We build rack servers whose drives are changed from the front while the server runs.
We need a 3.5-inch hot-swap drive tray that carries one drive and plugs it into the backplane: 200,000 a year. Left and right are seen from behind; lengths start at the drive's connector end.

1. Drive: SFF-8301, 101.6 x 147 x 26.1 mm, 0.8 kg, with 6-32 side screws (82 degree flat heads).
2. Bay: 110.6 mm wide, 28.2 mm high. Its guides take runners 110 mm over both and 18 mm high, starting 2.25 mm above the drive's underside. Nothing may reach over 4 mm behind the connector end.
3. The right guide has three central coding ribs, 1.8 mm wide, 1 mm high, 4.6 mm apart, reaching forward to 15 mm. Differently ribbed bays must refuse the tray before the connector mates.
4. At the mouth's right side, one high and one low, are two fixed lips to push and pull against: 1 mm thick, edges 52.4 mm from the middle, back faces at 179.6 mm, a 10 mm window behind each.
5. The connector takes 45 N each way. The tray must drive it home, and part it, over 5 mm, with 30 N by hand at most and no tools. A 100 N push on the grip of a blocked tray must break nothing.
6. It locks shut. One finger releases it, within 3 mm and 10 N; the grip then stands out 12 mm or more by itself.
7. Shut, nothing stands over 8 mm ahead of the lips.
8. The drive is earthed to the cage. The mouth is shielded on all four sides, touching the cage before the connector mates; air openings are 4 mm across at most.
9. The drive gives off 10 W: pass 0.6 l/s at 3 Pa or less.
10. Two backplane LEDs, 2 x 4 mm, must show at the front. They sit 53 mm left of the middle, 7.25 and 15.25 mm above the drive's underside.
11. Empty mass 200 g at most; UL 94 V-0 for anything that burns; 500 changes.

---

**Two millimetres of height, four and a half of width**

The drive leaves 28.2 - 26.1 = 2.1 mm of height in the bay and (110.6 - 101.6)/2 = 4.5 mm at each side. That settles the carrier. A one-piece moulded tray would save joints, but to be as stiff as 0.8 mm steel its floor would need about 0.8 x (200/8)^(1/3) = 2.3 mm, more than there is. It wouldn't earth the drive either. So I take a pan of galvanised steel, 0.8 thick, 102 wide inside, with a slotted floor for air.

The pan's inner bends have a radius of 0.7, so the drive's lower edges ride up them by up to 0.7, depending on where it lies. I set the screw holes for a drive 0.45 above the floor; holes of 4.0 round 3.5 mm screws take up the rest. The left wall hangs on six slim arms and can give a little as the screws draw it to the drive.

Bare steel edges make poor runners, and I need room for light at one side. Each side therefore gets a 3 mm rail of PA6-GF30 V0, 110 over both, which leaves 0.3 a side in the bay. The screw heads sink into recesses in the rails. Collars round the pan's holes pass through the rails and are flared into 82 degree seats, like eyelets, so the empty tray holds together. The rear seats are slots with 0.8 of extra length, because the plastic shrinks and swells between holes 101.6 apart.

Three grooves in the right rail, 2.2 wide and 1.2 deep, take the coding ribs. A rib in another place wedges against the rail's tapered end, 12 to 14 mm from home.

**Forty-five newtons through one hand**

Besides the connector's 45 N there is the drag of the shielding fingers, which I estimate at 14 N: 24 fingers at 1.5 N and a friction of 0.3, and some for the sides. A plain push would take 59 N, twice the limit, so a lever has to work against the lips. They are at the right, so the pivot goes there, 41.5 from the middle, and the arm runs left across the front.

Each of the lever's two cheeks is notched to straddle a lip. The toe behind the lip pulls at 10.8 to 13.2 from the pivot, and the hand pushes about 53 out: 59 x 13.2/53 = 15 N at most, before friction. An arm half as long would take up to 30 N before it even met the catch. Opening, the heel meets the lip's front after 20 degrees. From there to 45 degrees its corner, 11.5 beside and 6.4 ahead of the pivot, moves back by about 5.6 mm and lifts the tray out. Wide open, the toes clear the lips' edges by about 0.7. Going in, the heels strike the lips and turn the toes in behind them.

With the tray blocked and 100 N near the tip, the arm's two flanges carry the bending. They taper from 7.8 deep to 2.8, and the worst place is about 22 mm from the load: 2,250 N mm on a section modulus of about 5.6² = 31 mm³, so 72 MPa, or some 75 with the draft taken off. PC-ABS would yield there; PA6-GF30 breaks at about 110. The pin then presses back on the bezel's two ears with up to 100 + 100 x 53/10.8 = 590 N, or 295/(3 x 2.4) = 41 MPa on each, which PC-ABS bears, as it yields at about 55. The pin is 3 mm stainless steel, headed, with a knurl that bites in the lower cheek.

**A catch that the lever can push aside**

A sprung tongue moulded into the front would be the simplest lock. In the 19 mm I can spare, a tongue 1.2 thick that moves 2.5 is strained 1.5 x 1.2 x 2.5/19² = 1.2% at every change, 500 times. I prefer a sliding button with a coil spring, at the price of two more pieces.

The catch overlaps the lever's tip by 1.5, and the button's 2.5 stroke clears it with 1.0 to spare. The spring is 0.4 wire with 8 coils, 0.5 N/mm, 18 long free and 13 fitted: 2.5 N at rest, 3.8 N at full stroke. A 24 degree ramp lets the closing lever push the catch aside. At a friction of 0.4 that takes about 6 N, and a shelf right behind the catch keeps the button from cocking. The lever can close one degree too far, so the catch drops in freely.

A torsion spring round the pin gives about 28 N mm with the lever shut. It swings the lever out until the heels touch the lips; the tip then stands about 18 mm proud.

**Closing the mouth but not the air**

Spring fingers have to reach the cage on four sides. If I cut them from the pan's 0.8 sheet, a 7.4 mm finger pressed 0.57 would see over 2,300 MPa as a plain cantilever, and stay bent. At 0.2 thick the same sum gives 590 MPa, and that overstates it, since the fold at the root yields too. So the shield is a separate piece of hard 301 strip, with twelve fingers above, twelve below and two at each side. Two leaves in its panel meet tabs on the pan; that is the earth path.

The panel has 76 hexagonal vents, 3 across flats, 592 mm² in all. At 0.6 l/s the air moves at about 1 m/s there, a dynamic pressure of 0.6 Pa, and somewhat more in practice, as a few vents lie right in front of the frame's post. A moulded window frame backs the panel, and the bezel clamps it from the front.

**Light past a screw head**

The LEDs sit right behind the left rail, so two clear polycarbonate pipes run along it. The lower one starts level with the rear drive screw and would run straight into it. It climbs 6 mm before it gets there, and the upper one climbs 2.2 to keep clear of it. The pan's wall closes their channels from inside.

**Making and putting together**

At 200,000 a year, progressive dies pay for the pan and the shield, and injection moulds for the plastic pieces. The dies ask for round corners and for webs of several thicknesses: 2.4 between the floor slots. The moulds ask for even walls and 1 degree of draft. The bezel's air ways are cored from both ends; slides form its pivot holes and its recessed crowns. The springs are coiled. Four 2.2 x 9.5 thread-forming screws are bought.

The frame is screwed to the bezel through the shield. The pipes go into the left rail, both rails go on the pan's collars, and the collars are flared. The front slides over the pipes and under the pan's tabs, and two screws from the front fix it to the rails' feet. Then come the lever spring, the lever and the pin, and last the button spring and the button, which snaps in.

**Check against the brief**

1. Drive: met; 102 wide inside, holes to SFF-8301, and its 8 N put 2 N on each of four screws.
2. Bay: met; runners 110 x 18, 3.5 behind the connector end at most, and 0.8 + 0.7 + 26.1 = 27.6 high at most with the drive.
3. Coding: the right ribs pass, with 0.2 beside each, as long as the guides hold the runner's height that closely. Refusing ribs in other places: to be tested, since they bite only 0.4 once the side play is used up; if they can be forced past, the rail's end must be blunt instead of tapered. A bay that merely lacks some of the ribs is not refused: missed. Grooves can't feel a rib that isn't there, so I ask the buyer: can every other kind of bay have at least one rib outside these three places?
4. Lips: met, but with the tray pushed 0.3 to the right the open toes pass by about 0.4, which is all that the bay's tolerances have.
5. Travel: met, 5.6 mm. Driving home: the toes draw the tray through the 5 mm, from 23 degrees on, but leave it 0.4 short in a bay to size: missed, unless the connector allows that, which must be checked. Hand force: to be tested; I expect 21 N at a friction of 0.4 and about 27 N at 0.5. The 100 N push: the arm and the ears hold by the sums above; the toes, the pin and the rails' joints to the front and the pan are to be tested.
6. Lock: met, by the catch's overlap of 1.5. Release: 2.5 mm, met; 3.8 N from the spring, with friction to be tested. Grip: met, 18 mm.
7. Front: met, 6.5 mm, over the button's ridges.
8. Vents: met, 3.5 across corners. Contact: met; the last fingers touch 12 mm before home. Shielding and earth resistance: to be tested.
9. Air: I estimate 1.5 Pa for the front alone. Missed with a drive that fills its whole envelope: the gaps round it are narrower for the air than the shield's vents, and would take it past 3 Pa; to be tested with smaller ones. The bay leaves no height for wider gaps, so I ask the buyer: can it be higher, or the fans pull harder?
10. Lights: both reach the front; brightness to be tested.
11. Mass: met, about 160 g. V-0: not shown yet; the grades are V-0 only from a listed thickness up, which must cover the 1.0 left beside the light pipes at the left rail's foot and at the ends of the button's legs, and the pipes' own 1.7, or other grades must be chosen. 500 changes: to be tested.

The lever's toes sit 0.4 further back than the lips of a bay to size ask for. Without that, in a bay 0.4 short, the arm would have to flex about 2 mm at its tip, which I put at about 50 N; closing, and probably release, would then exceed their limits. The price is that a bay to size leaves the tray 0.4 short of home, and one 0.4 too long 0.8; whether the connector allows that must be checked.

The other weak spots stay open. The catch would jam at a friction of about 0.65, so its ramp must stay clean; if dust can bring it that far, the ramp must be longer. The left wall keeps the set that the first drive gives it, so a narrow drive must be tried after a wide one. The slits round the earth leaves are over 8 mm long, though only 0.4 wide, and the mouth's corners have no fingers. Should the shielding test fail there, the leaves must be shorter and the corners need fingers too.

**Missing ribs and scarce air**

The model that follows settles neither of these two yet. The buyer's two answers hold up the release of the whole tray, and the check of the connector that of the lever's mould.

design.py (build123d, millimetres) builds the pieces and their assembly, and ends with product, the parts list, where each made piece names the folder of its shop programs. Its other words: bodies: what moves as one, the first standing still; joins: how the copies of a body hold; joints: a tree, each at 0 in the pose drawn; after: joints that move first; holds_by: the pair that keeps a setting, or hand, or load; flexible: thin and springy; stops: copies that meet at the end of a range; springs: their two ends; order: each copy with the way it comes from, and how far; show: about six seconds of the product at work; stands: false if it is held, hung or bolted down; mounted: what a wall, door or bench holds; set: formed after fitting; part_of: the larger machine; carries: the load of its use; yearly: how many are made in a year; spec: the ratings, loads, sizes and flows of such a product; turn: leaves its place by turning; tools: tool points with their payload.

FILE: design.py
"""3.5-inch hot-swap drive tray. y = 0 is the drive's connector end; the bezel looks toward +y."""
from math import cos, radians, sin, tan

from build123d import *


DRAFT = 1
SLOPE = tan(radians(DRAFT))

# Drive bay to SFF-8301: 101.6 x 147 x 26.1, with side holes for the drive's four 6-32 flat-head screws (82 degrees)
DRIVE_L, BAY_W = 147, 102
HOLE_YS, HOLE_UP, HOLE_D, HEAD_CONE = (28.5, 28.5 + 101.6), 6.35, 4, 82

# Pan
PAN_T, PAN_R, PAN_REAR = 0.8, 0.7, 4.5
DRIVE_Z = PAN_T + 0.45  # the drive's base: its lower edges lie in the walls' bends, just above the floor
HOLE_Z = DRIVE_Z + HOLE_UP
FLOOR_X, PAN_OUT = BAY_W / 2 - PAN_R, BAY_W / 2 + PAN_T
WALL_FRONT = 135
WALL_TOP = [(PAN_REAR, 22.5, 2), (26, 22.5, 20), (49, 26, 20), (WALL_FRONT, 26, 3)]
# Collars round the screw holes are flared over the rails like eyelets, and the screws' heads press the flares down
COLLAR_H, COLLAR_T, COLLAR_NECK, FLARE = 1.3, PAN_T / 2, 0.5, 0.5
COLLAR_R, FLARE_SLOPE = (HOLE_D + COLLAR_T) / 2, tan(radians(HEAD_CONE / 2))
RELIEF_YS, RELIEF_L, RELIEF_Z = (41, 85.5, 130), 6.5, 1.8
SLOT_W, SLOT_L, SLOT_SHORT, COLUMNS = 5, 21.2, 12.4, 13
SLOT_X, SLOT_DX, SLOT_DY, SLOT_FRONT, SLOT_REAR = 1.7, 7.4, 23.6, 140.8, 7.4
PATCH_COLUMNS = (5, 6, 7)
LEDGE_X, ARM_W, ARM_ROOT, ARM_TIP, ARM_HEAD, ARM_GAP = -48.8, 1.6, -46, -47.2, 3.8, 2.6
LOBE_XS, LOBE_R = (SLOT_X - 40, SLOT_X + 40), 3.3
CARRIER_W, CARRIER_IN = 37, 1.5
TAB_X, TAB_W, TAB_TOP, TAB_GAP = 37, 9.6, 9.5, 0.6
STOP_Y, STOP_X, STOP_ZS = -0.3, 49, (12.5, 17.5)

# Rails and the window frame between their feet
RAIL_IN, RAIL_OUT, RAIL_LOW, RAIL_TOP, RAIL_LEAD, LEFT_REAR, RIGHT_REAR = 52, 55, 3.5, 21.5, 6.5, -3.5, -1.2
RAIL_MID = (RAIL_LOW + RAIL_TOP) / 2
NOTCH_W, NOTCH_DEEP = 8, RAIL_OUT - PAN_OUT - COLLAR_H
COLLAR_SEAT, SEAT_SLIP = HOLE_D + PAN_T + 0.1, 0.8  # the countersunk seats, of which the rear one is a slot
RAIL_SCOOP = [(135.5, 0), (147, 0), (147, RAIL_LOW + 1, 1), (142, RAIL_LOW + 3.5, 4), (135.5, RAIL_LOW + 3.5, 1)]
KEY_W, KEY_PITCH, KEY_DEEP, KEY_END = 2.2, 4.6, 1.2, 16  # only the ribs of the right kind of bay enter these grooves
LUG_IN, LUG_L, LUG_ZS = 1, 2.5, (18.5, 20.5)
COVER_Y, COVER_T = WALL_FRONT + 0.5, 1
POCKET_YS, POCKET_L, POCKET_ZS, FOOT_POCKET = (49, 79, 109), 28.8, (4.8, 11.8), (136.5, 153.5)  # coring of the left rail
FRAME_FRONT, FRAME_T = 154.8, 3
FRAME_BACK = FRAME_FRONT - FRAME_T
FOOT_X, TONGUE_L, TONGUE_T, TONGUE_H, FIT = 45.5, 2, 1.2, 4.5, 0.2  # the frame's tongues lap over the front of the feet
WINDOW_X, SILL_Z, LINTEL_Z, SILL_Y, POST_XS, POST_Y = 44.2, 5.5, 20.3, 148.8, (0.5, 6), 149.5
SCREW_D, SCREW_L, SCREW_HOLE, SCREW_EAR, SCREW_UP, POST_SCREW_X, END_SCREW_X = 2.2, 9.5, 2.5, 6, 6.6, 8.7, 48
POST_SCREWS = [(POST_SCREW_X, RAIL_MID + SCREW_UP), (POST_SCREW_X, RAIL_MID - SCREW_UP)]
FOOT_SCREWS = [(-END_SCREW_X, RAIL_MID), (END_SCREW_X, RAIL_MID)]  # driven from the front, into a boss on each foot
FOOT_BOSS_Y, BOSS_D, PILOT_D = DRIVE_L + 1, 5, 1.8
FOOT_CORING = (50.5, 52.5), (FRAME_FRONT, FOOT_BOSS_Y + 1.5), (RAIL_MID - 1, RAIL_MID + 1)
SCREWS = POST_SCREWS + FOOT_SCREWS

# Light pipes: heights at the backplane and at the bezel
UPPER_PIPE, LOWER_PIPE = (16.5, 18.7), (8.5, 14.5)
PIPE_T, PIPE_H, PIPE_PLAY, PIPE_RISE, PIPE_BEND = 1.7, 2.6, 0.1, (7, 24), 15
PIPE_MOUTH, PIPE_BAY, PIPE_FLARE, PIPE_CHAMFER, PEG_Y, PEG_D, PEG_L = 4, 5.4, 4.5, 0.4, 27, 1.5, 1
PIPE_GATE_Y, GATE_ROOM = 92, (5, 0.4)  # each channel is notched over the stub of its pipe's gate
PIPE_REAR = LEFT_REAR + 2
PIPE_X = -RAIL_IN - PIPE_PLAY - PIPE_T / 2
PIPE_HOLE = (PIPE_T + 2 * PIPE_PLAY, PIPE_H + 2 * PIPE_PLAY)

# EMI shield: the strip's middle line, from the lower fingers' tips to the upper ones'
SHIELD_T, SHIELD_R, SIDE_R, SHIELD_X = 0.2, 0.8, 1.2, 51.5
PANEL_Y = FRAME_FRONT + SHIELD_T / 2
CREST_Y, FINGER_END, LOW_CREST = 157.3, 164.5, -0.9
SHIELD_LINE = [(FINGER_END, 0.1), (CREST_Y, LOW_CREST), (149.9, 0.1), (149.9, 2.2), (PANEL_Y, 2.2),
               (PANEL_Y, 22.4), (150.4, 22.4), (150.4, 25.6), (CREST_Y, 28.3), (FINGER_END, 25.9)]
SIDE_LINE = [(SHIELD_X, PANEL_Y), (RAIL_OUT - 0.3, PANEL_Y), (56.3, 168.5), (55.6, 171)]  # roots inside the rails' faces, crests only as proud as they can spring
SIDE_H, SIDE_SLIT, SIDE_SLIT_Y = 17, 1, 159.5
PASS_X, PASS_Y, PASS_H = -PAN_OUT, 156.5, PIPE_H + 0.6  # the light pipes pass through two windows in the left bend
FINGERS, FINGER_PITCH, SLIT_W, SLIT_Y = 12, 8.75, 1.4, 151.3
SLIT_XS = [(i - FINGERS / 2) * FINGER_PITCH for i in range(1, FINGERS)]
VENT_AF, VENT_PITCH, VENT_ROWS, VENT_COLUMNS = 3, 4, 4, 22
LEAF_TIP, LEAF_ROOT, LEAF_ZS, LEAF_SLIT, LEAF_FREE = 34, 42, (6.2, 8.6), 0.4, 4.5  # earth leaves press on the pan's tabs
LEAF_LINE = [(LEAF_ROOT + LEAF_SLIT, PANEL_Y), (LEAF_ROOT, PANEL_Y), (LEAF_TIP, PANEL_Y - TAB_GAP)]
LEAF_ROOM = (LEAF_TIP - LEAF_SLIT, LEAF_ROOT + LEAF_SLIT), (LEAF_ZS[0] - LEAF_SLIT, LEAF_ZS[1] + LEAF_SLIT)

# Bezel, from the middle of its rear face
BEZEL_Y, MID_Z = FRAME_FRONT + SHIELD_T, 13
BEZEL_X, BEZEL_D, DECK_Z, STEP_Y, FLANGE_X, EDGE_R = 52, 31, 11.3, 11.5, -55.5, 0.6
RECESS_DEEP, RECESS_YS, RIM, RAMPS, RAMP_W, RAMP_L = 1.1, (13.5, 24.7), 2, 9, 1.6, 3.5
PIVOT_X, PIVOT_Y, HUB_ROOM, SIDE_RIB_X = 41.5, 23, 10.4, 54
ROOM_Z, MOUTH_Z, FACE_T, WALL, RIB_T, WEB_T, PLAY = 10, 10.9, 2, 1.7, 1.2, 1.4, 0.2  # its inside
EAR_R, EAR_ZS, EAR_X = 5, (7.2, 9.8), 34.5
BOSS_L, BOSS_TIE, PILOT_L, SCREW_PAD = 9, 1.5, 7.6, 3
FACE_BACK = BEZEL_D - FACE_T

# The server's bay, of the maker's own sizes, is 110.6 wide and 28.2 high. At its mouth two lips, 1 thick, reach in from the right wall
# to LIP_X, level with the lever's cheeks; behind each the wall has a window 10 long for the toe
LIP_X = 52.4

# Cam lever, from its pivot. Each cheek's notch straddles a lip: the toe lies behind it, at HOOK_Y, and draws the tray in.
# HOOK_Y is 0.4 further back than the lip of a bay to size, so that a bay 0.4 short doesn't strain the arm.
# Released, the lever springs out 20 degrees until the heel meets the lip's front; pulled on, the heel lifts the tray out by 5.6.
# Going in, the open toe passes the lip and the heel strikes it, which turns the toe in behind it.
HUB_R, CHEEK_T, FACE_Y, HOOK_Y = 8.6, 3, BEZEL_D - PIVOT_Y, 1.2
HEEL, NOSE, BUTT = (11.5, 6.4), (10.9, FACE_Y), (13.2, -1)
TOE = [(6.5, -7.8, 0.6), (6.5, -5.4, 0.5), (11, -4.7, 5), (15.6, -2.7, 0.8), (15.4, -1.2, 1), (13.2, HOOK_Y, 0.4)]
NOTCH = [(9.9, HOOK_Y, 0.8), (8.1, 6, 1.2), (*HEEL, 0.4)]  # as wide as the lip and the free swing need
SWING, OVERTRAVEL = 45, 1  # the shut lever can go a degree further, so that the catch always drops in
# The arm's flanges taper with the bending; its tip stands back as a hook for the finger
ARM_Z, FLANGE_T, ARM_DEEP, TIP_DEEP, TIP_BACK, TIP_ROOM = 7, 3, 7.8, 2.8, 1, 1.2
LEVER_VENTS, LEVER_VENT, LEVER_VENT_PITCH, LEVER_VENT_X = 5, (8.4, 7.6), 9.6, -26.6
HEAD_D, HEAD_H, HEAD_SUNK = 4.8, 1, 0.9
PIN_D, PIN_L, KNURL_HOLE, KNURL_L = 3, 24, 2.6, 2.9
KNURL_D = KNURL_HOLE + 0.02  # the knurl's crests rise to 2.85, pass the ears' holes and cut into the cheek; drawn plain
WIRE_D, COIL_R, COIL_PITCH, COIL_TURNS, LEG_L, PRELOAD = 0.7, 2.3, 0.8, 8.25, 13, 90  # lever spring
COIL_Z = COIL_TURNS * COIL_PITCH / 2
LEVER_LEG, BEZEL_LEG = (-LEG_L, COIL_R, -COIL_Z), (COIL_R, -LEG_L, COIL_Z)

# Release button, in the bezel's coordinates: it slides to the left on the rim of its spring's trough, just behind the pad,
# and a barb on each of its two legs snaps behind a ledge
BUTTON_XS, BUTTON_Z, BUTTON_REAR, BUTTON_WALL = (-34, -15), 8.7, 4, 1.3
BARB_Y, BARB_H, BARB_L, LEDGE_L = 22.5, 0.8, 3, 2.5
GRIPS, GRIP_PITCH, GRIP_H, GRIP_Z, PAD_VENT, PAD_VENT_PITCH = 5, 3.5, 0.7, 4.2, (6.8, 2.4), (8.2, 11.4)
STROKE, CATCH, CATCH_Y, CATCH_Z, CATCH_RAMP = 2.5, 1.5, 27.7, 5.5, 1.2
SPRING_D, SPRING_WIRE, SPRING_COILS, SPRING_FITTED, SPRING_FREE, SPRING_Y = 4.2, 0.4, 8, 13, 18, 26.5
GUIDE_XS, GUIDE_RIB = (BUTTON_XS[0] - STROKE, BUTTON_XS[1]), 2
SEAT_X, TROUGH_END, TROUGH_Z, BLADE_T = GUIDE_XS[0], BUTTON_XS[1] - WALL - STROKE - PLAY, SPRING_D / 2 + PLAY, 1.4
SHELF_END = BUTTON_XS[1] - 2 * PLAY  # the catch slides on a shelf while the lever presses on its ramp
TIP_X, TONGUE_Y = BUTTON_XS[1] + 2 * PLAY - PIVOT_X, CATCH_Y - PLAY / 2 - PIVOT_Y  # the lever's tongue behind the catch


def outline(corners, plane=Plane.XY):
    """A face through corners (u, v), or (u, v, radius) where they are rounded."""
    with BuildSketch(plane) as face:
        Polygon(*[c[:2] for c in corners], align=None)
        for u, v, radius in (c for c in corners if len(c) == 3):
            fillet(face.vertices().sort_by_distance((u, v, 0))[0], radius)
    return face.sketch


def ribbon(points, width, radius, plane):
    """A band of even width along a line with rounded corners."""
    with BuildSketch(plane) as face:
        with BuildLine():
            FilletPolyline(*points, radius=radius)
        trace(line_width=width)
    return face.sketch


def block(xs, ys, zs, taper=0, radius=0):
    """A block between two x, two y and two z; with taper, its sides draw in from the first y to the second."""
    with BuildPart() as piece:
        with BuildSketch(Plane.XZ.offset(-ys[0])) as section:
            with Locations((sum(xs) / 2, sum(zs) / 2)):
                Rectangle(abs(xs[1] - xs[0]), abs(zs[1] - zs[0]))
            if radius:
                fillet(section.vertices(), radius)
        extrude(amount=ys[0] - ys[1], taper=taper)
    return piece.part


def around(middle, width):
    return middle - width / 2, middle + width / 2


def swung(x, y):
    """Where a point of the lever lies in the bezel when the lever is wide open."""
    a = radians(SWING)
    return PIVOT_X + x * cos(a) + y * sin(a), PIVOT_Y - x * sin(a) + y * cos(a)


def floor_slots():
    """Each air slot as (x, rear end, front end); the first column belongs to the left wall's arms."""
    slots = []
    for row in range(6):
        front = SLOT_FRONT - row * SLOT_DY
        rear = max(front - SLOT_L, SLOT_REAR)
        for column in range(1, COLUMNS):
            x = SLOT_X + (column - COLUMNS // 2) * SLOT_DX
            if column not in PATCH_COLUMNS or row in (0, 5):
                slots.append((x, rear, front))
            elif row == 4:
                slots.append((x, rear, rear + SLOT_SHORT))
    return slots


def arm_cuts():
    """The cut-outs that hang the left wall on six slim arms, which yield to the drive's width as its screws are tightened."""
    left, right = around(SLOT_X - COLUMNS // 2 * SLOT_DX, SLOT_W)
    cuts = []
    for row in range(1, 6):
        front = SLOT_FRONT - row * SLOT_DY
        rear, head, web = max(front - SLOT_L, SLOT_REAR), front - ARM_GAP, front + SLOT_DY - SLOT_L
        if row == 1:  # the foremost arm points backward
            onward = [(left + 2, front, 1), (left + 2, web, 1), (right, web, 1.8), (right, SLOT_FRONT, 2.4),
                      (left, SLOT_FRONT, 2.4), (left, web + 2, 1.5), (LEDGE_X, web + 2, 0.5)]
        else:
            onward = [(ARM_ROOT, front, 1), (ARM_TIP, head + SLOT_DY - ARM_HEAD, 0.5), (LEDGE_X, head + SLOT_DY - ARM_HEAD, 0.5)]
        cuts.append([(right, rear, 2), (right, front, 1.8), *onward, (LEDGE_X, head, 0.5),
                     (ARM_TIP + ARM_W, head, 1.5), (ARM_ROOT + ARM_W, rear, 2)])
    return cuts


def floor_edges():
    """The floor's rear and front edges, each from left to right."""
    head = SLOT_FRONT - 5 * SLOT_DY - ARM_GAP - ARM_HEAD
    rear = [(LEDGE_X, PAN_REAR, 0.8), (LEDGE_X, head, 0.5), (ARM_TIP, head, 0.5), (ARM_ROOT, PAN_REAR, 0.8)]
    for x in LOBE_XS:
        rear += [(x - LOBE_R - 0.2, PAN_REAR, 0.6), (x - LOBE_R + 0.4, PAN_REAR - LOBE_R, 3),
                 (x + LOBE_R - 0.4, PAN_REAR - LOBE_R, 3), (x + LOBE_R + 0.2, PAN_REAR, 0.6)]
    edge, head = SLOT_X - COLUMNS // 2 * SLOT_DX - SLOT_W / 2 - ARM_W, SLOT_FRONT - SLOT_L + 2 + ARM_HEAD
    a, b = around(SLOT_X, CARRIER_W)
    front = [(LEDGE_X, WALL_FRONT, 1.2), (LEDGE_X, head, 0.9), (edge, head, 0.9), (edge, DRIVE_L, 1), (a, DRIVE_L, 0.5),
             (a, DRIVE_L - CARRIER_IN, 0.5), (b, DRIVE_L - CARRIER_IN, 0.5), (b, DRIVE_L, 0.5),
             (FLOOR_X - 0.5, DRIVE_L, 1), (FLOOR_X - 0.5, WALL_FRONT, 0.4)]
    return rear, front


# The front tabs' middle line: up, over the sill, and up again to meet the shield's earth leaves
TAB_LINE = [(DRIVE_L - 1, PAN_T / 2), (DRIVE_L + PAN_R + PAN_T / 2, PAN_T / 2), (DRIVE_L + PAN_R + PAN_T / 2, SILL_Z + PAN_T / 2),
            (FRAME_FRONT - TAB_GAP - PAN_T / 2, SILL_Z + PAN_T / 2), (FRAME_FRONT - TAB_GAP - PAN_T / 2, TAB_TOP)]
# The drive's end stop: the right wall runs on and turns inward
STOP_LINE = [((BAY_W + PAN_T) / 2, PAN_REAR), ((BAY_W + PAN_T) / 2, STOP_Y - PAN_T / 2), (STOP_X, STOP_Y - PAN_T / 2)]


def collar_section(flared):
    """A collar's wall as (height, radius): straight from the die, or flared over the rail."""
    if flared:
        return ribbon([(0, COLLAR_R), (COLLAR_NECK, COLLAR_R), (COLLAR_NECK + FLARE / FLARE_SLOPE, COLLAR_R + FLARE)], COLLAR_T, COLLAR_T, Plane.XY)
    return Pos(COLLAR_H / 2, COLLAR_R) * Rectangle(COLLAR_H, COLLAR_T)


def make_pan(flared=True):
    inner, (rear, front), collar = BAY_W / 2, floor_edges(), collar_section(flared)
    with BuildPart() as pan:
        # walls
        extrude(outline([(PAN_REAR, PAN_T + PAN_R), *WALL_TOP, (WALL_FRONT, PAN_T + PAN_R)], Plane.YZ.offset(inner)), PAN_T, dir=(1, 0, 0))
        with BuildSketch(Plane.XZ.offset(-PAN_REAR)):
            with Locations((FLOOR_X, PAN_T + PAN_R)):
                Circle(PAN_R + PAN_T)
                Circle(PAN_R, mode=Mode.SUBTRACT)
                Rectangle(5, 5, align=(Align.MIN, Align.MAX), mode=Mode.INTERSECT)
        extrude(amount=PAN_REAR - WALL_FRONT)
        for y in RELIEF_YS:
            add(block((FLOOR_X, RAIL_IN), around(y, RELIEF_L), (0, RELIEF_Z)), mode=Mode.SUBTRACT)
        for y in HOLE_YS:
            revolve(Pos(PAN_OUT, y, HOLE_Z) * collar, Axis((0, y, HOLE_Z), (1, 0, 0)))
        with Locations(Plane.YZ.offset(inner)), Locations(*[(y, HOLE_Z) for y in HOLE_YS]):
            Cylinder(HOLE_D / 2, 2 * PAN_T, mode=Mode.SUBTRACT)
        # tabs
        extrude(ribbon(TAB_LINE, PAN_T, PAN_R + PAN_T / 2, Plane.YZ.offset(TAB_X)), TAB_W / 2, both=True)
        fillet(pan.edges().filter_by(Axis.Y).filter_by(lambda e: abs(e.center().Z - TAB_TOP) < 0.01), 1)
        mirror(about=Plane.YZ)
        extrude(ribbon(STOP_LINE, PAN_T, PAN_R + PAN_T / 2, Plane.XY.offset(STOP_ZS[0])), STOP_ZS[1] - STOP_ZS[0], dir=(0, 0, 1))
        # floor
        with BuildSketch():
            add(outline([(-FLOOR_X, PAN_REAR), *rear, (FLOOR_X, PAN_REAR), (FLOOR_X, WALL_FRONT), *front[::-1], (-FLOOR_X, WALL_FRONT)]))
            add([outline(cut) for cut in arm_cuts()], mode=Mode.SUBTRACT)
            for x, a, b in floor_slots():
                with Locations((x, (a + b) / 2)):
                    SlotOverall(b - a, SLOT_W, rotation=90, mode=Mode.SUBTRACT)
        extrude(amount=PAN_T)
    return pan.part


def pipe_line(heights, start, end):
    return [(start, heights[0]), (PIPE_RISE[0], heights[0]), (PIPE_RISE[1], heights[1]), (end, heights[1])]

def rail(side, rear, rise, lead):
    """A rail with its tapered end, recesses for the heads of the drive screws, seats for the pan's collars, and foot."""
    inside, outside = Plane.YZ.offset(side * RAIL_IN), Plane.YZ.offset(side * RAIL_OUT)
    sink = COLLAR_H - COLLAR_NECK
    with BuildPart() as piece:
        extrude(outline([(rear, RAIL_LOW + rise, 0.5), (rear + RAIL_LEAD, RAIL_LOW, 5), (FRAME_FRONT, RAIL_LOW), (FRAME_FRONT, RAIL_TOP),
                         (rear + RAIL_LEAD, RAIL_TOP, 5), (rear, RAIL_TOP - 1)], inside), RAIL_OUT - RAIL_IN, dir=(side, 0, 0))
        extrude(outline([(side * (RAIL_OUT - 1), rear), (side * RAIL_OUT, rear), (side * RAIL_OUT, rear + lead)]), RAIL_TOP, dir=(0, 0, 1), mode=Mode.SUBTRACT)
        with BuildSketch(outside):
            with Locations(*[(y, HOLE_Z - NOTCH_W / 2) for y in HOLE_YS]):
                SlotCenterToCenter(NOTCH_W, NOTCH_W, rotation=90)
            add(outline(RAIL_SCOOP))
        extrude(amount=-side * NOTCH_DEEP, mode=Mode.SUBTRACT)
        for y in HOLE_YS:  # pads lie on the pan's wall
            add(block((side * PAN_OUT, side * RAIL_IN), around(y, NOTCH_W), (RAIL_LOW, HOLE_Z + NOTCH_W / 2)))
        for d, deep, taper in ((COLLAR_SEAT + 2 * sink * FLARE_SLOPE, sink, HEAD_CONE / 2), (COLLAR_SEAT, COLLAR_H, 0)):
            with BuildSketch(Plane.YZ.offset(side * (PAN_OUT + COLLAR_H))):
                with Locations((HOLE_YS[0], HOLE_Z)):
                    SlotCenterToCenter(SEAT_SLIP, d)
                with Locations((HOLE_YS[1], HOLE_Z)):
                    Circle(d / 2)
            extrude(amount=-side * deep, taper=taper, mode=Mode.SUBTRACT)
        # the foot and its screw boss
        with BuildSketch(inside):
            with Locations((FRAME_FRONT, RAIL_MID)):
                Rectangle(2 * FRAME_T, RAIL_TOP - RAIL_LOW)
                RectangleRounded(2 * (FRAME_FRONT - FOOT_BOSS_Y), BOSS_D, EDGE_R)
        extrude(amount=side * (FOOT_X - RAIL_IN), taper=DRAFT)
        split(bisect_by=Plane.XZ.offset(-FRAME_FRONT))
        for zs in ((0, RAIL_LOW + TONGUE_H + FIT), (RAIL_TOP - TONGUE_H - FIT, 2 * RAIL_TOP)):
            add(block((0, side * (FOOT_X + TONGUE_L)), (FRAME_FRONT - TONGUE_T, FRAME_FRONT), zs), mode=Mode.SUBTRACT)
        with Locations(Plane.XZ.offset(-FRAME_FRONT)), Locations((side * END_SCREW_X, RAIL_MID)):
            Cylinder(PILOT_D / 2, 2 * SCREW_L, mode=Mode.SUBTRACT)
    return piece.part


def make_right_rail():
    with BuildPart() as piece:
        add(rail(1, RIGHT_REAR, 1.5, RAIL_LEAD))
        # lug above the pan's end stop, coring beside the screw boss, and three key grooves
        add(block((RAIL_IN - LUG_IN, RAIL_IN), (RIGHT_REAR, RIGHT_REAR + LUG_L), LUG_ZS))
        add(block(*FOOT_CORING, DRAFT), mode=Mode.SUBTRACT)
        for i in (-1, 0, 1):
            add(block((RAIL_OUT - KEY_DEEP, RAIL_OUT), (RIGHT_REAR, KEY_END), around(RAIL_MID + i * KEY_PITCH, KEY_W)), mode=Mode.SUBTRACT)
    return piece.part


def make_left_rail():
    inside = Plane.YZ.offset(-RAIL_IN)
    with BuildPart() as piece:
        add(rail(-1, LEFT_REAR, 0.4, RAIL_LEAD / 2))
        add(block((-RAIL_IN, COVER_T - RAIL_IN), (COVER_Y, FRAME_FRONT), (RAIL_LOW, RAIL_TOP)))
        pockets = [(inside, around(y, POCKET_L), PIPE_HOLE[0]) for y in POCKET_YS]
        for plane, (a, b), deep in [*pockets, (Plane.YZ.offset(-RAIL_OUT), FOOT_POCKET, -2.5)]:
            with BuildSketch(plane):
                with Locations(((a + b) / 2, sum(POCKET_ZS) / 2)):
                    RectangleRounded(b - a, POCKET_ZS[1] - POCKET_ZS[0], 1)
            extrude(amount=-deep, mode=Mode.SUBTRACT)
        # the light pipes' channels begin between three prongs, and open outward where the pan's wall ends
        for heights in (UPPER_PIPE, LOWER_PIPE):
            extrude(ribbon(pipe_line(heights, LEFT_REAR, COVER_Y), PIPE_HOLE[1], PIPE_BEND, inside), PIPE_HOLE[0], dir=(-1, 0, 0), mode=Mode.SUBTRACT)
            add(block((-RAIL_OUT, -RAIL_IN), (COVER_Y - 1, FRAME_FRONT), around(heights[1], PIPE_HOLE[1])), mode=Mode.SUBTRACT)
            add(block((-RAIL_IN - PIPE_HOLE[0], -RAIL_IN), around(PIPE_GATE_Y, GATE_ROOM[0]),
                      (heights[1], heights[1] + PIPE_HOLE[1] / 2 + GATE_ROOM[1])), mode=Mode.SUBTRACT)
            low, high = around(heights[0], PIPE_BAY)
            extrude(outline([(LEFT_REAR, low), (PIPE_FLARE, low, 1), (PIPE_FLARE, high, 1), (LEFT_REAR, high)], inside),
                    PIPE_HOLE[0], dir=(-1, 0, 0), mode=Mode.SUBTRACT)
            with BuildSketch(inside):
                with Locations((LEFT_REAR, heights[0])):
                    RectangleRounded(2 * (PIPE_REAR - LEFT_REAR), PIPE_BAY, 1.2)
                with Locations((PEG_Y, heights[1])):
                    Circle(PEG_D / 2 + PIPE_PLAY)
            extrude(amount=RAIL_IN - RAIL_OUT, mode=Mode.SUBTRACT)
    return piece.part


def make_window_frame():
    half, sill_x = FOOT_X - FIT, TAB_X - TAB_W / 2 - 0.7
    with BuildPart() as frame:
        with BuildSketch(Plane.XZ.offset(-FRAME_BACK)):
            with Locations((0, RAIL_MID)):
                Rectangle(2 * half, RAIL_TOP - RAIL_LOW)
            for a, b in ((-WINDOW_X, POST_XS[0]), (POST_XS[1], WINDOW_X)):
                with Locations(((a + b) / 2, (SILL_Z + LINTEL_Z) / 2)):
                    RectangleRounded(b - a, LINTEL_Z - SILL_Z, 0.8, mode=Mode.SUBTRACT)
            for x, z in POST_SCREWS:
                with Locations((x - 1, z)):
                    RectangleRounded(SCREW_EAR + 2, 2 * (RAIL_MID - SCREW_UP - RAIL_LOW), 2)
                with Locations((x, z)):
                    Circle(SCREW_HOLE / 2, mode=Mode.SUBTRACT)
        extrude(amount=-FRAME_T)
        for zs in ((RAIL_LOW, RAIL_LOW + TONGUE_H), (RAIL_TOP - TONGUE_H, RAIL_TOP)):
            add([block((s * half, s * (half + TONGUE_L)), (FRAME_FRONT - TONGUE_T, FRAME_FRONT), zs) for s in (-1, 1)])
        # the post, cored from the front, and the sill between the pan's tabs
        add(block(POST_XS, (FRAME_BACK, POST_Y), (RAIL_LOW, RAIL_TOP), DRAFT))
        add(block(around(sum(POST_XS) / 2, 2.2), (FRAME_FRONT, FRAME_BACK - 0.6), (SILL_Z, LINTEL_Z - 0.8), DRAFT), mode=Mode.SUBTRACT)
        for xs in ((-sill_x, POST_XS[1] - 1), (POST_SCREW_X + SCREW_EAR / 2, sill_x)):
            add(block(xs, (FRAME_BACK, SILL_Y), (RAIL_LOW, SILL_Z), DRAFT))
    return frame.part


def make_pipe(heights):
    side = Plane.YZ.offset(-PIPE_T / 2)
    with BuildPart() as pipe:
        extrude(ribbon(pipe_line(heights, PIPE_REAR, BEZEL_Y + BEZEL_D), PIPE_H, PIPE_BEND, side), PIPE_T, dir=(1, 0, 0))
        chamfer(pipe.faces().sort_by(Axis.Y)[-1].edges(), PIPE_CHAMFER)
        # the mouth flares to gather the LED's light
        (a, b), (c, d) = around(heights[0], PIPE_MOUTH), around(heights[0], PIPE_H)
        extrude(outline([(PIPE_REAR, a), (PIPE_FLARE - 1, c), (PIPE_FLARE - 1, d), (PIPE_REAR, b)], side), PIPE_T, dir=(1, 0, 0))
        with BuildSketch(side):  # a peg places it in the rail
            with Locations((PEG_Y, heights[1])):
                Circle(PEG_D / 2)
        extrude(amount=-PEG_L)
    return pipe.part


def make_upper_light_pipe():
    return make_pipe(UPPER_PIPE)


def make_lower_light_pipe():
    return make_pipe(LOWER_PIPE)


def vents():
    """The middles (x, z) of the shield's vents; there are none round the screws and the earth leaves."""
    spots = []
    for row in range(VENT_ROWS):
        z, count = MID_Z + (row - (VENT_ROWS - 1) / 2) * VENT_PITCH * sin(radians(60)), VENT_COLUMNS - row % 2
        for x in ((i - (count - 1) / 2) * VENT_PITCH for i in range(count)):
            at_screw = any((x - u) ** 2 + (z - v) ** 2 < VENT_PITCH ** 2 for u, v in SCREWS)
            if not at_screw and not (z < TAB_TOP and LEAF_TIP <= abs(x) <= LEAF_ROOT):
                spots.append((x, z))
    return spots


def make_shield():
    with BuildPart() as shield:
        # two fingers at each side
        extrude(ribbon(SIDE_LINE, SHIELD_T, SIDE_R + SHIELD_T / 2, Plane.XY.offset(RAIL_MID)), SIDE_H / 2, both=True)
        with BuildSketch(Plane.YZ.offset(SHIELD_X)):
            with Locations((SIDE_SLIT_Y + 10, RAIL_MID)):
                SlotOverall(20, SIDE_SLIT)
        extrude(amount=10, mode=Mode.SUBTRACT)
        mirror(about=Plane.YZ)
        # the panel wraps the frame's front wall, and runs on as twelve fingers above and below
        extrude(ribbon(SHIELD_LINE, SHIELD_T, SHIELD_R + SHIELD_T / 2, Plane.YZ), SHIELD_X, both=True)
        for z, up in ((SHIELD_LINE[3][1] - 0.5, -1), (SHIELD_LINE[6][1] + 0.5, 1)):
            with BuildSketch(Plane.XY.offset(z)):
                with Locations(*[(x, SLIT_Y + 10) for x in SLIT_XS]):
                    SlotOverall(20, SLIT_W, rotation=90)
            extrude(amount=10 * up, mode=Mode.SUBTRACT)
        with BuildSketch(Plane.XZ.offset(-PANEL_Y)):
            with Locations(*vents()):
                RegularPolygon(VENT_AF / 2, 6, major_radius=False, rotation=30)
            with Locations(*SCREWS):
                Circle(SCREW_HOLE / 2)
        extrude(amount=SHIELD_T, both=True, mode=Mode.SUBTRACT)
        for z in (UPPER_PIPE[1], LOWER_PIPE[1]):
            add(block((PASS_X - 5, PASS_X), (FRAME_FRONT, PASS_Y), around(z, PASS_H)), mode=Mode.SUBTRACT)
        for side in (1, -1):
            add(block([side * x for x in LEAF_ROOM[0]], (FRAME_FRONT, BEZEL_Y), LEAF_ROOM[1]), mode=Mode.SUBTRACT)
            leaf = ribbon([(side * x, y) for x, y in LEAF_LINE], SHIELD_T, SHIELD_R + SHIELD_T / 2, Plane.XY.offset(LEAF_ZS[0]))
            extrude(leaf, LEAF_ZS[1] - LEAF_ZS[0], dir=(0, 0, 1))
    return shield.part


def make_bezel():
    inner, hub_x, blade_x = BEZEL_X - WALL, PIVOT_X - HUB_ROOM, SEAT_X + SPRING_FITTED
    leg_x, rib = PIVOT_X + COIL_R + WIRE_D / 2, around(POST_SCREW_X, WALL)
    ribs = GUIDE_XS[0] - GUIDE_RIB, GUIDE_XS[1] + GUIDE_RIB
    shoulder = swung(BUTT[0] - FACE_T - 1, BUTT[1])
    with BuildPart() as bezel:
        # upper half: the deck under the fingers, and the recessed crown, clear of the lever's cheek
        add(block((-BEZEL_X, EAR_X + WALL), (0, STEP_Y), (0, DECK_Z)))
        with BuildSketch():
            add(outline([(-BEZEL_X, STEP_Y), (PIVOT_X, STEP_Y), (PIVOT_X, PIVOT_Y), (hub_x, PIVOT_Y), (hub_x, BEZEL_D, EDGE_R),
                         (FLANGE_X, BEZEL_D, EDGE_R), (FLANGE_X, FACE_BACK), (-BEZEL_X, FACE_BACK)]))
            with Locations((PIVOT_X, PIVOT_Y)):
                Circle(HUB_ROOM, mode=Mode.SUBTRACT)
        extrude(amount=MID_Z)
        with BuildSketch(Plane.XY.offset(MID_Z)):
            add(outline([(RIM - BEZEL_X, RECESS_YS[0], EDGE_R), (EAR_X, RECESS_YS[0]), (hub_x, RECESS_YS[1]), (RIM - BEZEL_X, RECESS_YS[1], EDGE_R)]))
            with Locations((PIVOT_X, PIVOT_Y)):
                Circle(HUB_ROOM + RIM, mode=Mode.SUBTRACT)
        extrude(amount=-RECESS_DEEP, mode=Mode.SUBTRACT)
        for x in SLIT_XS[:RAMPS]:  # ramps in line with the shield's slits
            for y, run, deep in ((RECESS_YS[1], RAMP_L, RECESS_DEEP), (STEP_Y, RAMP_L / 2, MID_Z - DECK_Z)):
                extrude(outline([(y, MID_Z - deep), (y + run, MID_Z), (y, MID_Z)], Plane.YZ.offset(x)), RAMP_W / 2, both=True, mode=Mode.SUBTRACT)
        # pivot ear; its slanted shoulder stops the open lever
        with BuildSketch():
            add(outline([(EAR_X, 0), (BEZEL_X, 0), (BEZEL_X, shoulder[1] - (BEZEL_X - shoulder[0]) * tan(radians(SWING))),
                         shoulder, (PIVOT_X + EAR_R, PIVOT_Y), (PIVOT_X - EAR_R, PIVOT_Y), (EAR_X, RECESS_YS[0])]))
            with Locations((PIVOT_X, PIVOT_Y)):
                Circle(EAR_R)
                Circle((PIN_D + PLAY) / 2, mode=Mode.SUBTRACT)
        extrude(amount=EAR_ZS[1])
        mirror(about=Plane.XY)
        # air ways, each drafted both ways from its waist; the button slides in the second
        for xs, z, waist in (((-inner, ribs[0]), ROOM_Z, SCREW_PAD), (GUIDE_XS, BUTTON_Z + BARB_H + PLAY, BARB_Y),
                             ((ribs[1], rib[0]), ROOM_Z, BOSS_L), ((rib[1], EAR_X), ROOM_Z, BOSS_L),
                             ((EAR_X - 2 * WALL, leg_x), EAR_ZS[0], BOSS_L), ((leg_x + WEB_T, inner), EAR_ZS[0], SCREW_PAD)):
            for end in (0, BEZEL_D):
                more = abs(end - waist) * SLOPE
                add(block((xs[0] - more, xs[1] + more), (end, waist), (-z - more, z + more), DRAFT, EDGE_R + more), mode=Mode.SUBTRACT)
        for xs in ((-inner, ribs[0]), (ribs[1], rib[0]), (rib[1], EAR_X)):  # under the crown, their mouths are higher
            add(block(xs, (BEZEL_D, STEP_Y + WALL), (-MOUTH_Z, MOUTH_Z), DRAFT, EDGE_R), mode=Mode.SUBTRACT)
        # three ribs end behind the lever: the web that bears the spring's leg, the middle rib, and the one that stops the tip's overtravel
        stop_y = PIVOT_Y + TIP_BACK + (TIP_X + EDGE_R) * tan(radians(OVERTRAVEL))
        for xs, y, z in (((EAR_X, BEZEL_X), PIVOT_Y - HUB_R, EAR_ZS[0]), (around(POST_SCREW_X, 3 * WALL), PIVOT_Y - EAR_R, ROOM_Z),
                         ((GUIDE_XS[1] - WALL, ribs[1] + WALL), stop_y, ARM_Z + TIP_ROOM)):
            add(block(xs, (BEZEL_D, y), around(0, 2 * (z + (BEZEL_D - BOSS_L) * SLOPE)), DRAFT), mode=Mode.SUBTRACT)
        # a window in the guide's right rib lets air round the back of the button
        add(block((GUIDE_XS[1] - WALL, ribs[1] + WALL), (0, BOSS_L), (-BUTTON_Z, BUTTON_Z), DRAFT), mode=Mode.SUBTRACT)
        # a cradle on the web holds the lever spring's coil in line for the pin
        add(block((PIVOT_X - 4.2, leg_x + RIB_T), (BOSS_L, PIVOT_Y - 1), around(0, WALL), DRAFT))
        with Locations((PIVOT_X, PIVOT_Y)):
            Cylinder(COIL_R + WIRE_D / 2 + PLAY, 2 * WALL, mode=Mode.SUBTRACT)
        # ledges for the button's barbs, and a bridge with the trough that holds its spring squeezed and the catch's shelf; the button's blade enters by a slot
        (left, right), bridge_zs = around(sum(GUIDE_XS) / 2, GUIDE_XS[1] - GUIDE_XS[0] + GUIDE_RIB), around(0, 2 * (TROUGH_Z + WEB_T))
        add([block((left, right), (BARB_Y, BARB_Y + LEDGE_L), (s * (BUTTON_Z + PLAY), s * (ROOM_Z + 1))) for s in (-1, 1)])
        add(block((left, TROUGH_END), (BARB_Y, FACE_BACK - PLAY), bridge_zs, DRAFT))
        add(block((left, SHELF_END), (BARB_Y, CATCH_Y - PLAY), bridge_zs, DRAFT))
        add(block((TROUGH_END - WALL, right), (BARB_Y - WEB_T, stop_y), bridge_zs))
        for xs, z in (((SEAT_X, blade_x + 0.5), TROUGH_Z), ((blade_x, SHELF_END + 1), BLADE_T / 2 + PLAY)):
            add(block(xs, (FACE_BACK, SPRING_Y - TROUGH_Z - PLAY), (-z, z), DRAFT), mode=Mode.SUBTRACT)
        # bosses for the post's screws, and pads for the heads of the feet's, tied to the walls beside them
        with BuildSketch(Plane.XZ.offset(-BOSS_L)):
            with Locations(*[(x, z - MID_Z) for x, z in POST_SCREWS]):
                Circle(BOSS_D / 2)
            with Locations((POST_SCREW_X, POST_SCREWS[1][1] - MID_Z - BOSS_TIE)):
                Rectangle(BOSS_D - 1, BOSS_D - 1)
        extrude(amount=BOSS_L, taper=DRAFT)
        add([block(around(x, BOSS_D + BOSS_TIE), (0, SCREW_PAD), around(z - MID_Z, BOSS_D + 1), radius=1) for x, z in FOOT_SCREWS])
        for screws, d in ((POST_SCREWS, PILOT_D), (FOOT_SCREWS, SCREW_HOLE)):
            with Locations(Plane.XZ), Locations(*[(x, z - MID_Z) for x, z in screws]):
                Cylinder(d / 2, 2 * PILOT_L, mode=Mode.SUBTRACT)
        # side ribs back the shield's side fingers; on the left they carry the light pipes to two windows
        pitch = UPPER_PIPE[1] - LOWER_PIPE[1]
        for z in (RAIL_LOW + RIB_T / 2, *(LOWER_PIPE[1] + (i - 0.5) * pitch for i in range(3))):
            add(block((-SIDE_RIB_X, -BEZEL_X), (PLAY, FACE_BACK), around(z - MID_Z, RIB_T)))
        for z in (RAIL_LOW + RIB_T / 2, RAIL_MID - pitch, RAIL_MID + pitch, RAIL_TOP - RIB_T / 2):
            add(block((BEZEL_X, SIDE_RIB_X), (PLAY, BOSS_L), around(z - MID_Z, RIB_T)))
        for z in (UPPER_PIPE[1], LOWER_PIPE[1]):
            add(block(around(PIPE_X, PIPE_HOLE[0]), (FACE_BACK, BEZEL_D), around(z - MID_Z, PIPE_HOLE[1])), mode=Mode.SUBTRACT)
    return bezel.part


def plate(plan, zs):
    """A level plate of the lever, which thins by its draft from the face backward."""
    with BuildPart() as piece:
        extrude(plan, MID_Z, dir=(0, 0, 1))
        add(block((-70, 30), (FACE_Y, -HUB_R - 1), zs, DRAFT), mode=Mode.INTERSECT)
    return piece.part


def cheek_outline():
    return outline([(-HUB_R, FACE_Y, EDGE_R), (-HUB_R, -HUB_R, HUB_R), (3, -HUB_R, 8), *TOE, *NOTCH, (*NOSE, EDGE_R)])

def make_lever():
    end_x, back, cheek_zs = TIP_X + CATCH + 2 * PLAY, FACE_Y - FACE_T, (MID_Z - CHEEK_T, 2 * MID_Z)
    flange = outline([(end_x + 1, FACE_Y), (end_x + 1, FACE_Y - TIP_DEEP), (-LEG_L, FACE_Y - ARM_DEEP, 10), (-4, -EAR_R, 5),
                      (3, -EAR_R, 5), (BUTT[0] - 1.5, 0), (NOSE[0] - 1, FACE_Y)])
    face = outline([(end_x + PLAY, FACE_Y), (end_x, TONGUE_Y), (TIP_X, TONGUE_Y), (TIP_X + PLAY / 2, TIP_BACK, EDGE_R),
                    (end_x + WALL, TIP_BACK, EDGE_R), (end_x + WALL + PLAY, back, EDGE_R), (0, back), (0, FACE_Y)])
    end_wall = outline([(-HUB_R, FACE_Y, EDGE_R), (-HUB_R, back), (NOSE[0] - 1.5, back, 1), (BUTT[0] - FACE_T, BUTT[1]), BUTT, (*NOSE, EDGE_R)])
    with BuildPart() as lever:
        # upper half: end wall, cheek with toe and heel, arm flange, face with the tip, and a rib for the spring's leg
        extrude(end_wall, MID_Z, dir=(0, 0, 1))
        add(plate(end_wall, cheek_zs), mode=Mode.SUBTRACT)
        add(plate(cheek_outline(), cheek_zs))
        add(plate(flange, (ARM_Z - FLANGE_T, ARM_Z)))
        add(plate(face, (-ARM_Z, ARM_Z)))
        add(block(around(0.8 - LEG_L, RIB_T), (back, COIL_R + WIRE_D / 2), (-1, ARM_Z - 1), DRAFT))
        mirror(about=Plane.XY)
        with BuildSketch(Plane.XZ.offset(-FACE_Y)):
            with Locations((LEVER_VENT_X, 0)), GridLocations(LEVER_VENT_PITCH, 0, LEVER_VENTS, 1):
                RectangleRounded(*LEVER_VENT, 1)
        extrude(amount=FACE_T, mode=Mode.SUBTRACT)
        # the pin's head is sunk in the upper cheek, and its knurl bites in the lower one
        Cylinder(KNURL_HOLE / 2, 2 * MID_Z, mode=Mode.SUBTRACT)
        with Locations((0, 0, MID_Z)):
            CounterBoreHole((PIN_D + PLAY) / 2, (HEAD_D + PLAY) / 2, HEAD_SUNK + HEAD_H, MID_Z + ARM_Z + 1)
    return lever.part


PIN_SHANK = [(0, -PIN_L), (KNURL_D / 2 - 0.3, -PIN_L), (KNURL_D / 2, 0.6 - PIN_L), (KNURL_D / 2, KNURL_L - PIN_L),
             (PIN_D / 2, KNURL_L + 0.4 - PIN_L), (PIN_D / 2, 0)]


def make_pivot_pin():
    with BuildPart() as pin:
        revolve(outline([*PIN_SHANK, (HEAD_D / 2, 0), (HEAD_D / 2, HEAD_H, 0.3), (0, HEAD_H)], Plane.XZ), Axis.Z)
    return pin.part


def make_lever_spring():
    start = (0, COIL_R, -COIL_Z)
    with BuildPart() as spring:
        with BuildLine() as coil:
            add(Edge.make_helix(COIL_PITCH, 2 * COIL_Z, COIL_R, (0, 0, -COIL_Z), lefthand=True).rotate(Axis.Z, 90))
        with BuildSketch(Plane(start, z_dir=(1, 0, 0))):
            Circle(WIRE_D / 2)
        sweep(path=coil.line, is_frenet=True)
        for end in spring.faces().filter_by(GeomType.PLANE):
            extrude(end, LEG_L)
    return spring.part


def button_hollow(xs, front):
    """The room between the button's legs."""
    return block(xs, (BUTTON_REAR, front), around(0, 2 * (BUTTON_Z - BUTTON_WALL)), DRAFT)


def make_button():
    (left, right), middle = BUTTON_XS, sum(BUTTON_XS) / 2
    catch_x, blade_x, blade_y = PIVOT_X + TIP_X + CATCH, SEAT_X + SPRING_FITTED, SPRING_Y - SPRING_D / 2
    barb = [(BARB_Y - BARB_L, BUTTON_Z - PLAY), (BARB_Y - 0.5, BUTTON_Z + BARB_H), (BARB_Y, BUTTON_Z + BARB_H), (BARB_Y, BUTTON_Z - PLAY)]
    blade = [(blade_x, FACE_BACK), (blade_x, blade_y + 0.8), (blade_x + 0.8, blade_y), (blade_x + 3, blade_y), (right - WALL, CATCH_Y), (right - WALL, FACE_BACK)]
    with BuildPart() as button:
        # two legs with their barbs, and the vented thumb pad with its grip ridges
        add([block(BUTTON_XS, (BARB_Y, end), (-BUTTON_Z, BUTTON_Z), DRAFT) for end in (BUTTON_REAR, BEZEL_D)])
        add(button_hollow((left - 2, right + 2), FACE_BACK), mode=Mode.SUBTRACT)
        extrude(outline(barb, Plane.YZ.offset(middle)), (right - left) / 2 - EDGE_R, both=True)
        mirror(about=Plane.XY)
        add(block(BUTTON_XS, (FACE_BACK, BEZEL_D), (-CATCH_Z, CATCH_Z)))
        with BuildSketch(Plane.XZ.offset(-BEZEL_D)):
            with Locations((middle, 0)), GridLocations(*PAD_VENT_PITCH, 2, 2):
                SlotOverall(*PAD_VENT)
        extrude(amount=FACE_T, mode=Mode.SUBTRACT)
        for x in (middle + (i - (GRIPS - 1) / 2) * GRIP_PITCH for i in range(GRIPS)):
            extrude(outline([(x - 1, BEZEL_D), (x + 1, BEZEL_D), (x + 0.5, BEZEL_D + GRIP_H), (x - 0.5, BEZEL_D + GRIP_H)]), GRIP_Z, both=True)
        # the catch has a ramp, by which the closing lever pushes it aside; the blade's chamfer wipes the spring back as the button goes in
        extrude(outline([(right - WALL, CATCH_Y), (catch_x, CATCH_Y), (catch_x, CATCH_Y + 0.6), (catch_x - CATCH_RAMP, BEZEL_D),
                         (right - WALL, BEZEL_D)]), CATCH_Z, both=True)
        extrude(outline(blade), BLADE_T / 2, both=True)
    return button.part


def make_button_spring():
    with BuildPart() as spring:
        with BuildSketch():
            Circle(SPRING_D / 2)
            Circle(SPRING_D / 2 - SPRING_WIRE, mode=Mode.SUBTRACT)
        extrude(amount=SPRING_FITTED)
    return spring.part


def make_screw():
    r = SCREW_D / 2
    with BuildPart() as screw:
        revolve(outline([(0, -SCREW_L), (0.2, -SCREW_L), (r, 1.8 - SCREW_L), (r, 0), (2.1, 0), (2.1, 1), (1.4, 1.8), (0, 1.8)], Plane.XZ), Axis.Z)
        with BuildSketch(Plane.XY.offset(1.8)):
            Rectangle(2.2, 0.5)
            Rectangle(0.5, 2.2)
        extrude(amount=-1, mode=Mode.SUBTRACT)
    return screw.part


LIFT = SHIELD_T / 2 - LOW_CREST  # the lower fingers stand so far below the pan
TRAY, BEZEL_AT, PIVOT = (0, 0, LIFT), (0, BEZEL_Y, LIFT + MID_Z), (PIVOT_X, BEZEL_Y + PIVOT_Y, LIFT + MID_Z)
SEAT = (SEAT_X, BEZEL_Y + SPRING_Y, LIFT + MID_Z)

if __name__ == "__main__":
    screw = make_screw()
    assembly = Compound(children=[
        Location(TRAY) * make_pan(),  # Pan-1
        Location(TRAY) * make_left_rail(),  # Left rail-1
        Location(TRAY) * make_right_rail(),  # Right rail-1
        Location(TRAY) * make_window_frame(),  # Window frame-1
        Location(TRAY) * make_shield(),  # EMI shield-1
        Location((PIPE_X, 0, LIFT)) * make_upper_light_pipe(),  # Upper light pipe-1
        Location((PIPE_X, 0, LIFT)) * make_lower_light_pipe(),  # Lower light pipe-1
        Location(BEZEL_AT) * make_bezel(),  # Bezel-1
        Location(BEZEL_AT) * make_button(),  # Release button-1
        Location(SEAT, (0, 90, 0)) * make_button_spring(),  # Button spring-1
        Location(PIVOT) * make_lever(),  # Cam lever-1
        Location(PIVOT) * make_lever_spring(),  # Lever spring-1
        Location((*PIVOT[:2], PIVOT[2] + MID_Z - HEAD_SUNK - HEAD_H)) * make_pivot_pin(),  # Pivot pin-1
        *[Location((x, FRAME_BACK, LIFT + z), (90, 0, 0)) * screw for x, z in POST_SCREWS],  # Screw
        *[Location((x, BEZEL_Y + SCREW_PAD, LIFT + z), (-90, 0, 0)) * screw for x, z in FOOT_SCREWS],  # Screw
    ])

BLACK, PIPE_SLANT, CHEEK_Z = "#2e2e36 plastic", 1.6, PIVOT[2] + MID_Z - CHEEK_T / 2
product = {
    "name": "3.5-inch hot-swap drive tray",
    "yearly": 200000,
    "part_of": "rack server",
    "stands": False,
    "mounted": ["Left rail-1", "Right rail-1"],  # in use it hangs by its rails in the bay's guides
    "pieces": {
        "Pan": {"folder": "pan", "material": "galvanised steel DX51D", "finish": "zinc steel", "set": True},
        "Left rail": {"folder": "left_rail", "material": "PA6-GF30 V0", "finish": BLACK},
        "Right rail": {"folder": "right_rail", "material": "PA6-GF30 V0", "finish": BLACK},
        "Window frame": {"folder": "window_frame", "material": "PA6-GF30 V0", "finish": BLACK},
        "EMI shield": {"folder": "shield", "material": "stainless spring steel 301", "finish": "stainless steel", "flexible": True},
        "Upper light pipe": {"folder": "upper_light_pipe", "material": "PC V0", "finish": "clear"},
        "Lower light pipe": {"folder": "lower_light_pipe", "material": "PC V0", "finish": "clear"},
        "Bezel": {"folder": "bezel", "material": "PC-ABS V0", "finish": BLACK},
        "Release button": {"folder": "button", "material": "PC-ABS V0", "finish": "#6a2340 plastic"},
        "Button spring": {"folder": "button_spring", "material": "stainless steel 304", "finish": "stainless steel"},
        "Cam lever": {"folder": "lever", "material": "PA6-GF30 V0", "finish": BLACK},
        "Lever spring": {"folder": "lever_spring", "material": "stainless spring steel 301", "finish": "stainless steel", "flexible": True},
        "Pivot pin": {"folder": "pivot_pin", "material": "stainless steel 304", "finish": "blackened steel"},
        "Screw": {"bought": f"TAPPING {SCREW_D}x{SCREW_L}", "finish": "blackened steel"},
    },
    "bodies": {"frame": ["Pan-1"], "lever": ["Cam lever-1", "Pivot pin-1"], "button": ["Release button-1"]},
    "joins": [["Pivot pin-1", "Cam lever-1", "press"], ["Pan-1", "Left rail-1", "stake"], ["Pan-1", "Right rail-1", "stake"],
              ["Release button-1", "Bezel-1", "snap"]],
    "joints": [
        {"name": "release", "type": "slide", "on": "frame", "moves": "button", "at": SEAT, "axis": [-1, 0, 0], "range": [0, STROKE]},
        {"name": "swing", "type": "hinge", "on": "frame", "moves": "lever", "at": PIVOT, "axis": [0, 0, -1], "range": [-OVERTRAVEL, SWING],
         "after": {"release": STROKE}, "holds_by": ["Release button-1", "Cam lever-1"]},  # only the first 7 degrees need the button, and closing pushes it aside
    ],
    "stops": [
        {"joint": "release", "at": 0, "between": ["Release button-1", "Bezel-1"]},
        {"joint": "release", "at": STROKE, "between": ["Release button-1", "Bezel-1"]},
        {"joint": "swing", "at": -OVERTRAVEL, "between": ["Cam lever-1", "Bezel-1"]},
        {"joint": "swing", "at": SWING, "between": ["Cam lever-1", "Bezel-1"]},
    ],
    "springs": [
        {"copy": "Button spring-1", "from": ["frame", SEAT], "to": ["button", [SEAT_X + SPRING_FITTED, *SEAT[1:]]]},
        {"copy": "Lever spring-1", "from": ["frame", list(Vector(PIVOT) + BEZEL_LEG)], "to": ["lever", list(Vector(PIVOT) + LEVER_LEG)]},
    ],
    "order": [
        {"group": "front", "steps": [
            {"put": ["Bezel-1"]},
            {"put": ["EMI shield-1"], "from": [0, -1, 0], "travel": 25},
            {"put": ["Window frame-1"], "from": [0, -1, 0], "travel": 15},
            {"put": ["Screw-1", "Screw-2"], "from": [0, -1, 0], "travel": 15}]},
        {"group": "lit rail", "steps": [
            {"put": ["Left rail-1"]},
            *[{"put": [pipe], "turn": {"at": [PIPE_X, COVER_Y, LIFT], "axis": [0, 0, 1], "angle": PIPE_SLANT},
               "from": [sin(radians(PIPE_SLANT)), -cos(radians(PIPE_SLANT)), 0], "travel": 195} for pipe in ("Upper light pipe-1", "Lower light pipe-1")]]},
        {"put": ["Pan-1"]},
        {"put": ["@lit rail"], "from": [-1, 0, 0], "travel": 20},
        {"put": ["Right rail-1"], "from": [1, 0, 0], "travel": 20},
        {"put": ["@front"], "from": [0, 1, 0], "travel": 45},
        {"put": ["Screw-3", "Screw-4"], "from": [0, 1, 0], "travel": 42},
        {"put": ["Lever spring-1"], "from": [0, 1, 0], "travel": 25},  # the lever winds it up in its cradle; drawn wound
        {"put": ["Cam lever-1"], "from": [0, 1, 0], "travel": 25},
        {"put": ["Pivot pin-1"], "from": [0, 0, 1], "travel": 28},
        {"put": ["Button spring-1"], "from": [0, 1, 0], "travel": 10},
        {"put": ["Release button-1"], "from": [0, 1, 0], "travel": 30},
    ],
    "show": [
        {"move": {"release": STROKE}, "seconds": 0.8},
        {"move": {"swing": 20}, "seconds": 0.4},
        {"move": {"release": 0}, "seconds": 0.4},
        {"move": {"swing": SWING}, "seconds": 1.4},
        {"move": {"swing": 8}, "seconds": 1.6},
        {"move": {"release": STROKE, "swing": 6}, "seconds": 0.4},
        {"move": {"swing": -OVERTRAVEL}, "seconds": 0.4},
        {"move": {"release": 0}, "seconds": 0.2},
        {"move": {"swing": 0}, "seconds": 0.2},
    ],
    "carries": [{"on": ["Pan-1"], "newtons": 8}],  # the drive and its screws are left out
    "spec": {
        "size": [190, 114, 29],
        "grams": 160,
        "mates": [["Pan-1", "drive 3.5 bay"]],
        "swap": {"pull": [0, 1, 0], "grip": "Cam lever-1", "release": "release", "tools": False},
        "air": {"in": [0, 1, 0], "watts": 10, "rise": 15},
        "loads": [{"joint": "swing", "newtons": 30}, {"joint": "release", "newtons": 10},
                  # the connector's whole force on one toe, and a thumb's full force on the arm's tip
                  {"on": "Cam lever-1", "newtons": 45, "way": [0, -1, 0], "at": [LIP_X, PIVOT[1] + HOOK_Y, CHEEK_Z]},
                  {"on": "Cam lever-1", "newtons": 100, "way": [0, -1, 0], "at": [PIVOT_X + TIP_X + 3, BEZEL_Y + BEZEL_D, PIVOT[2]]}],
    },
}
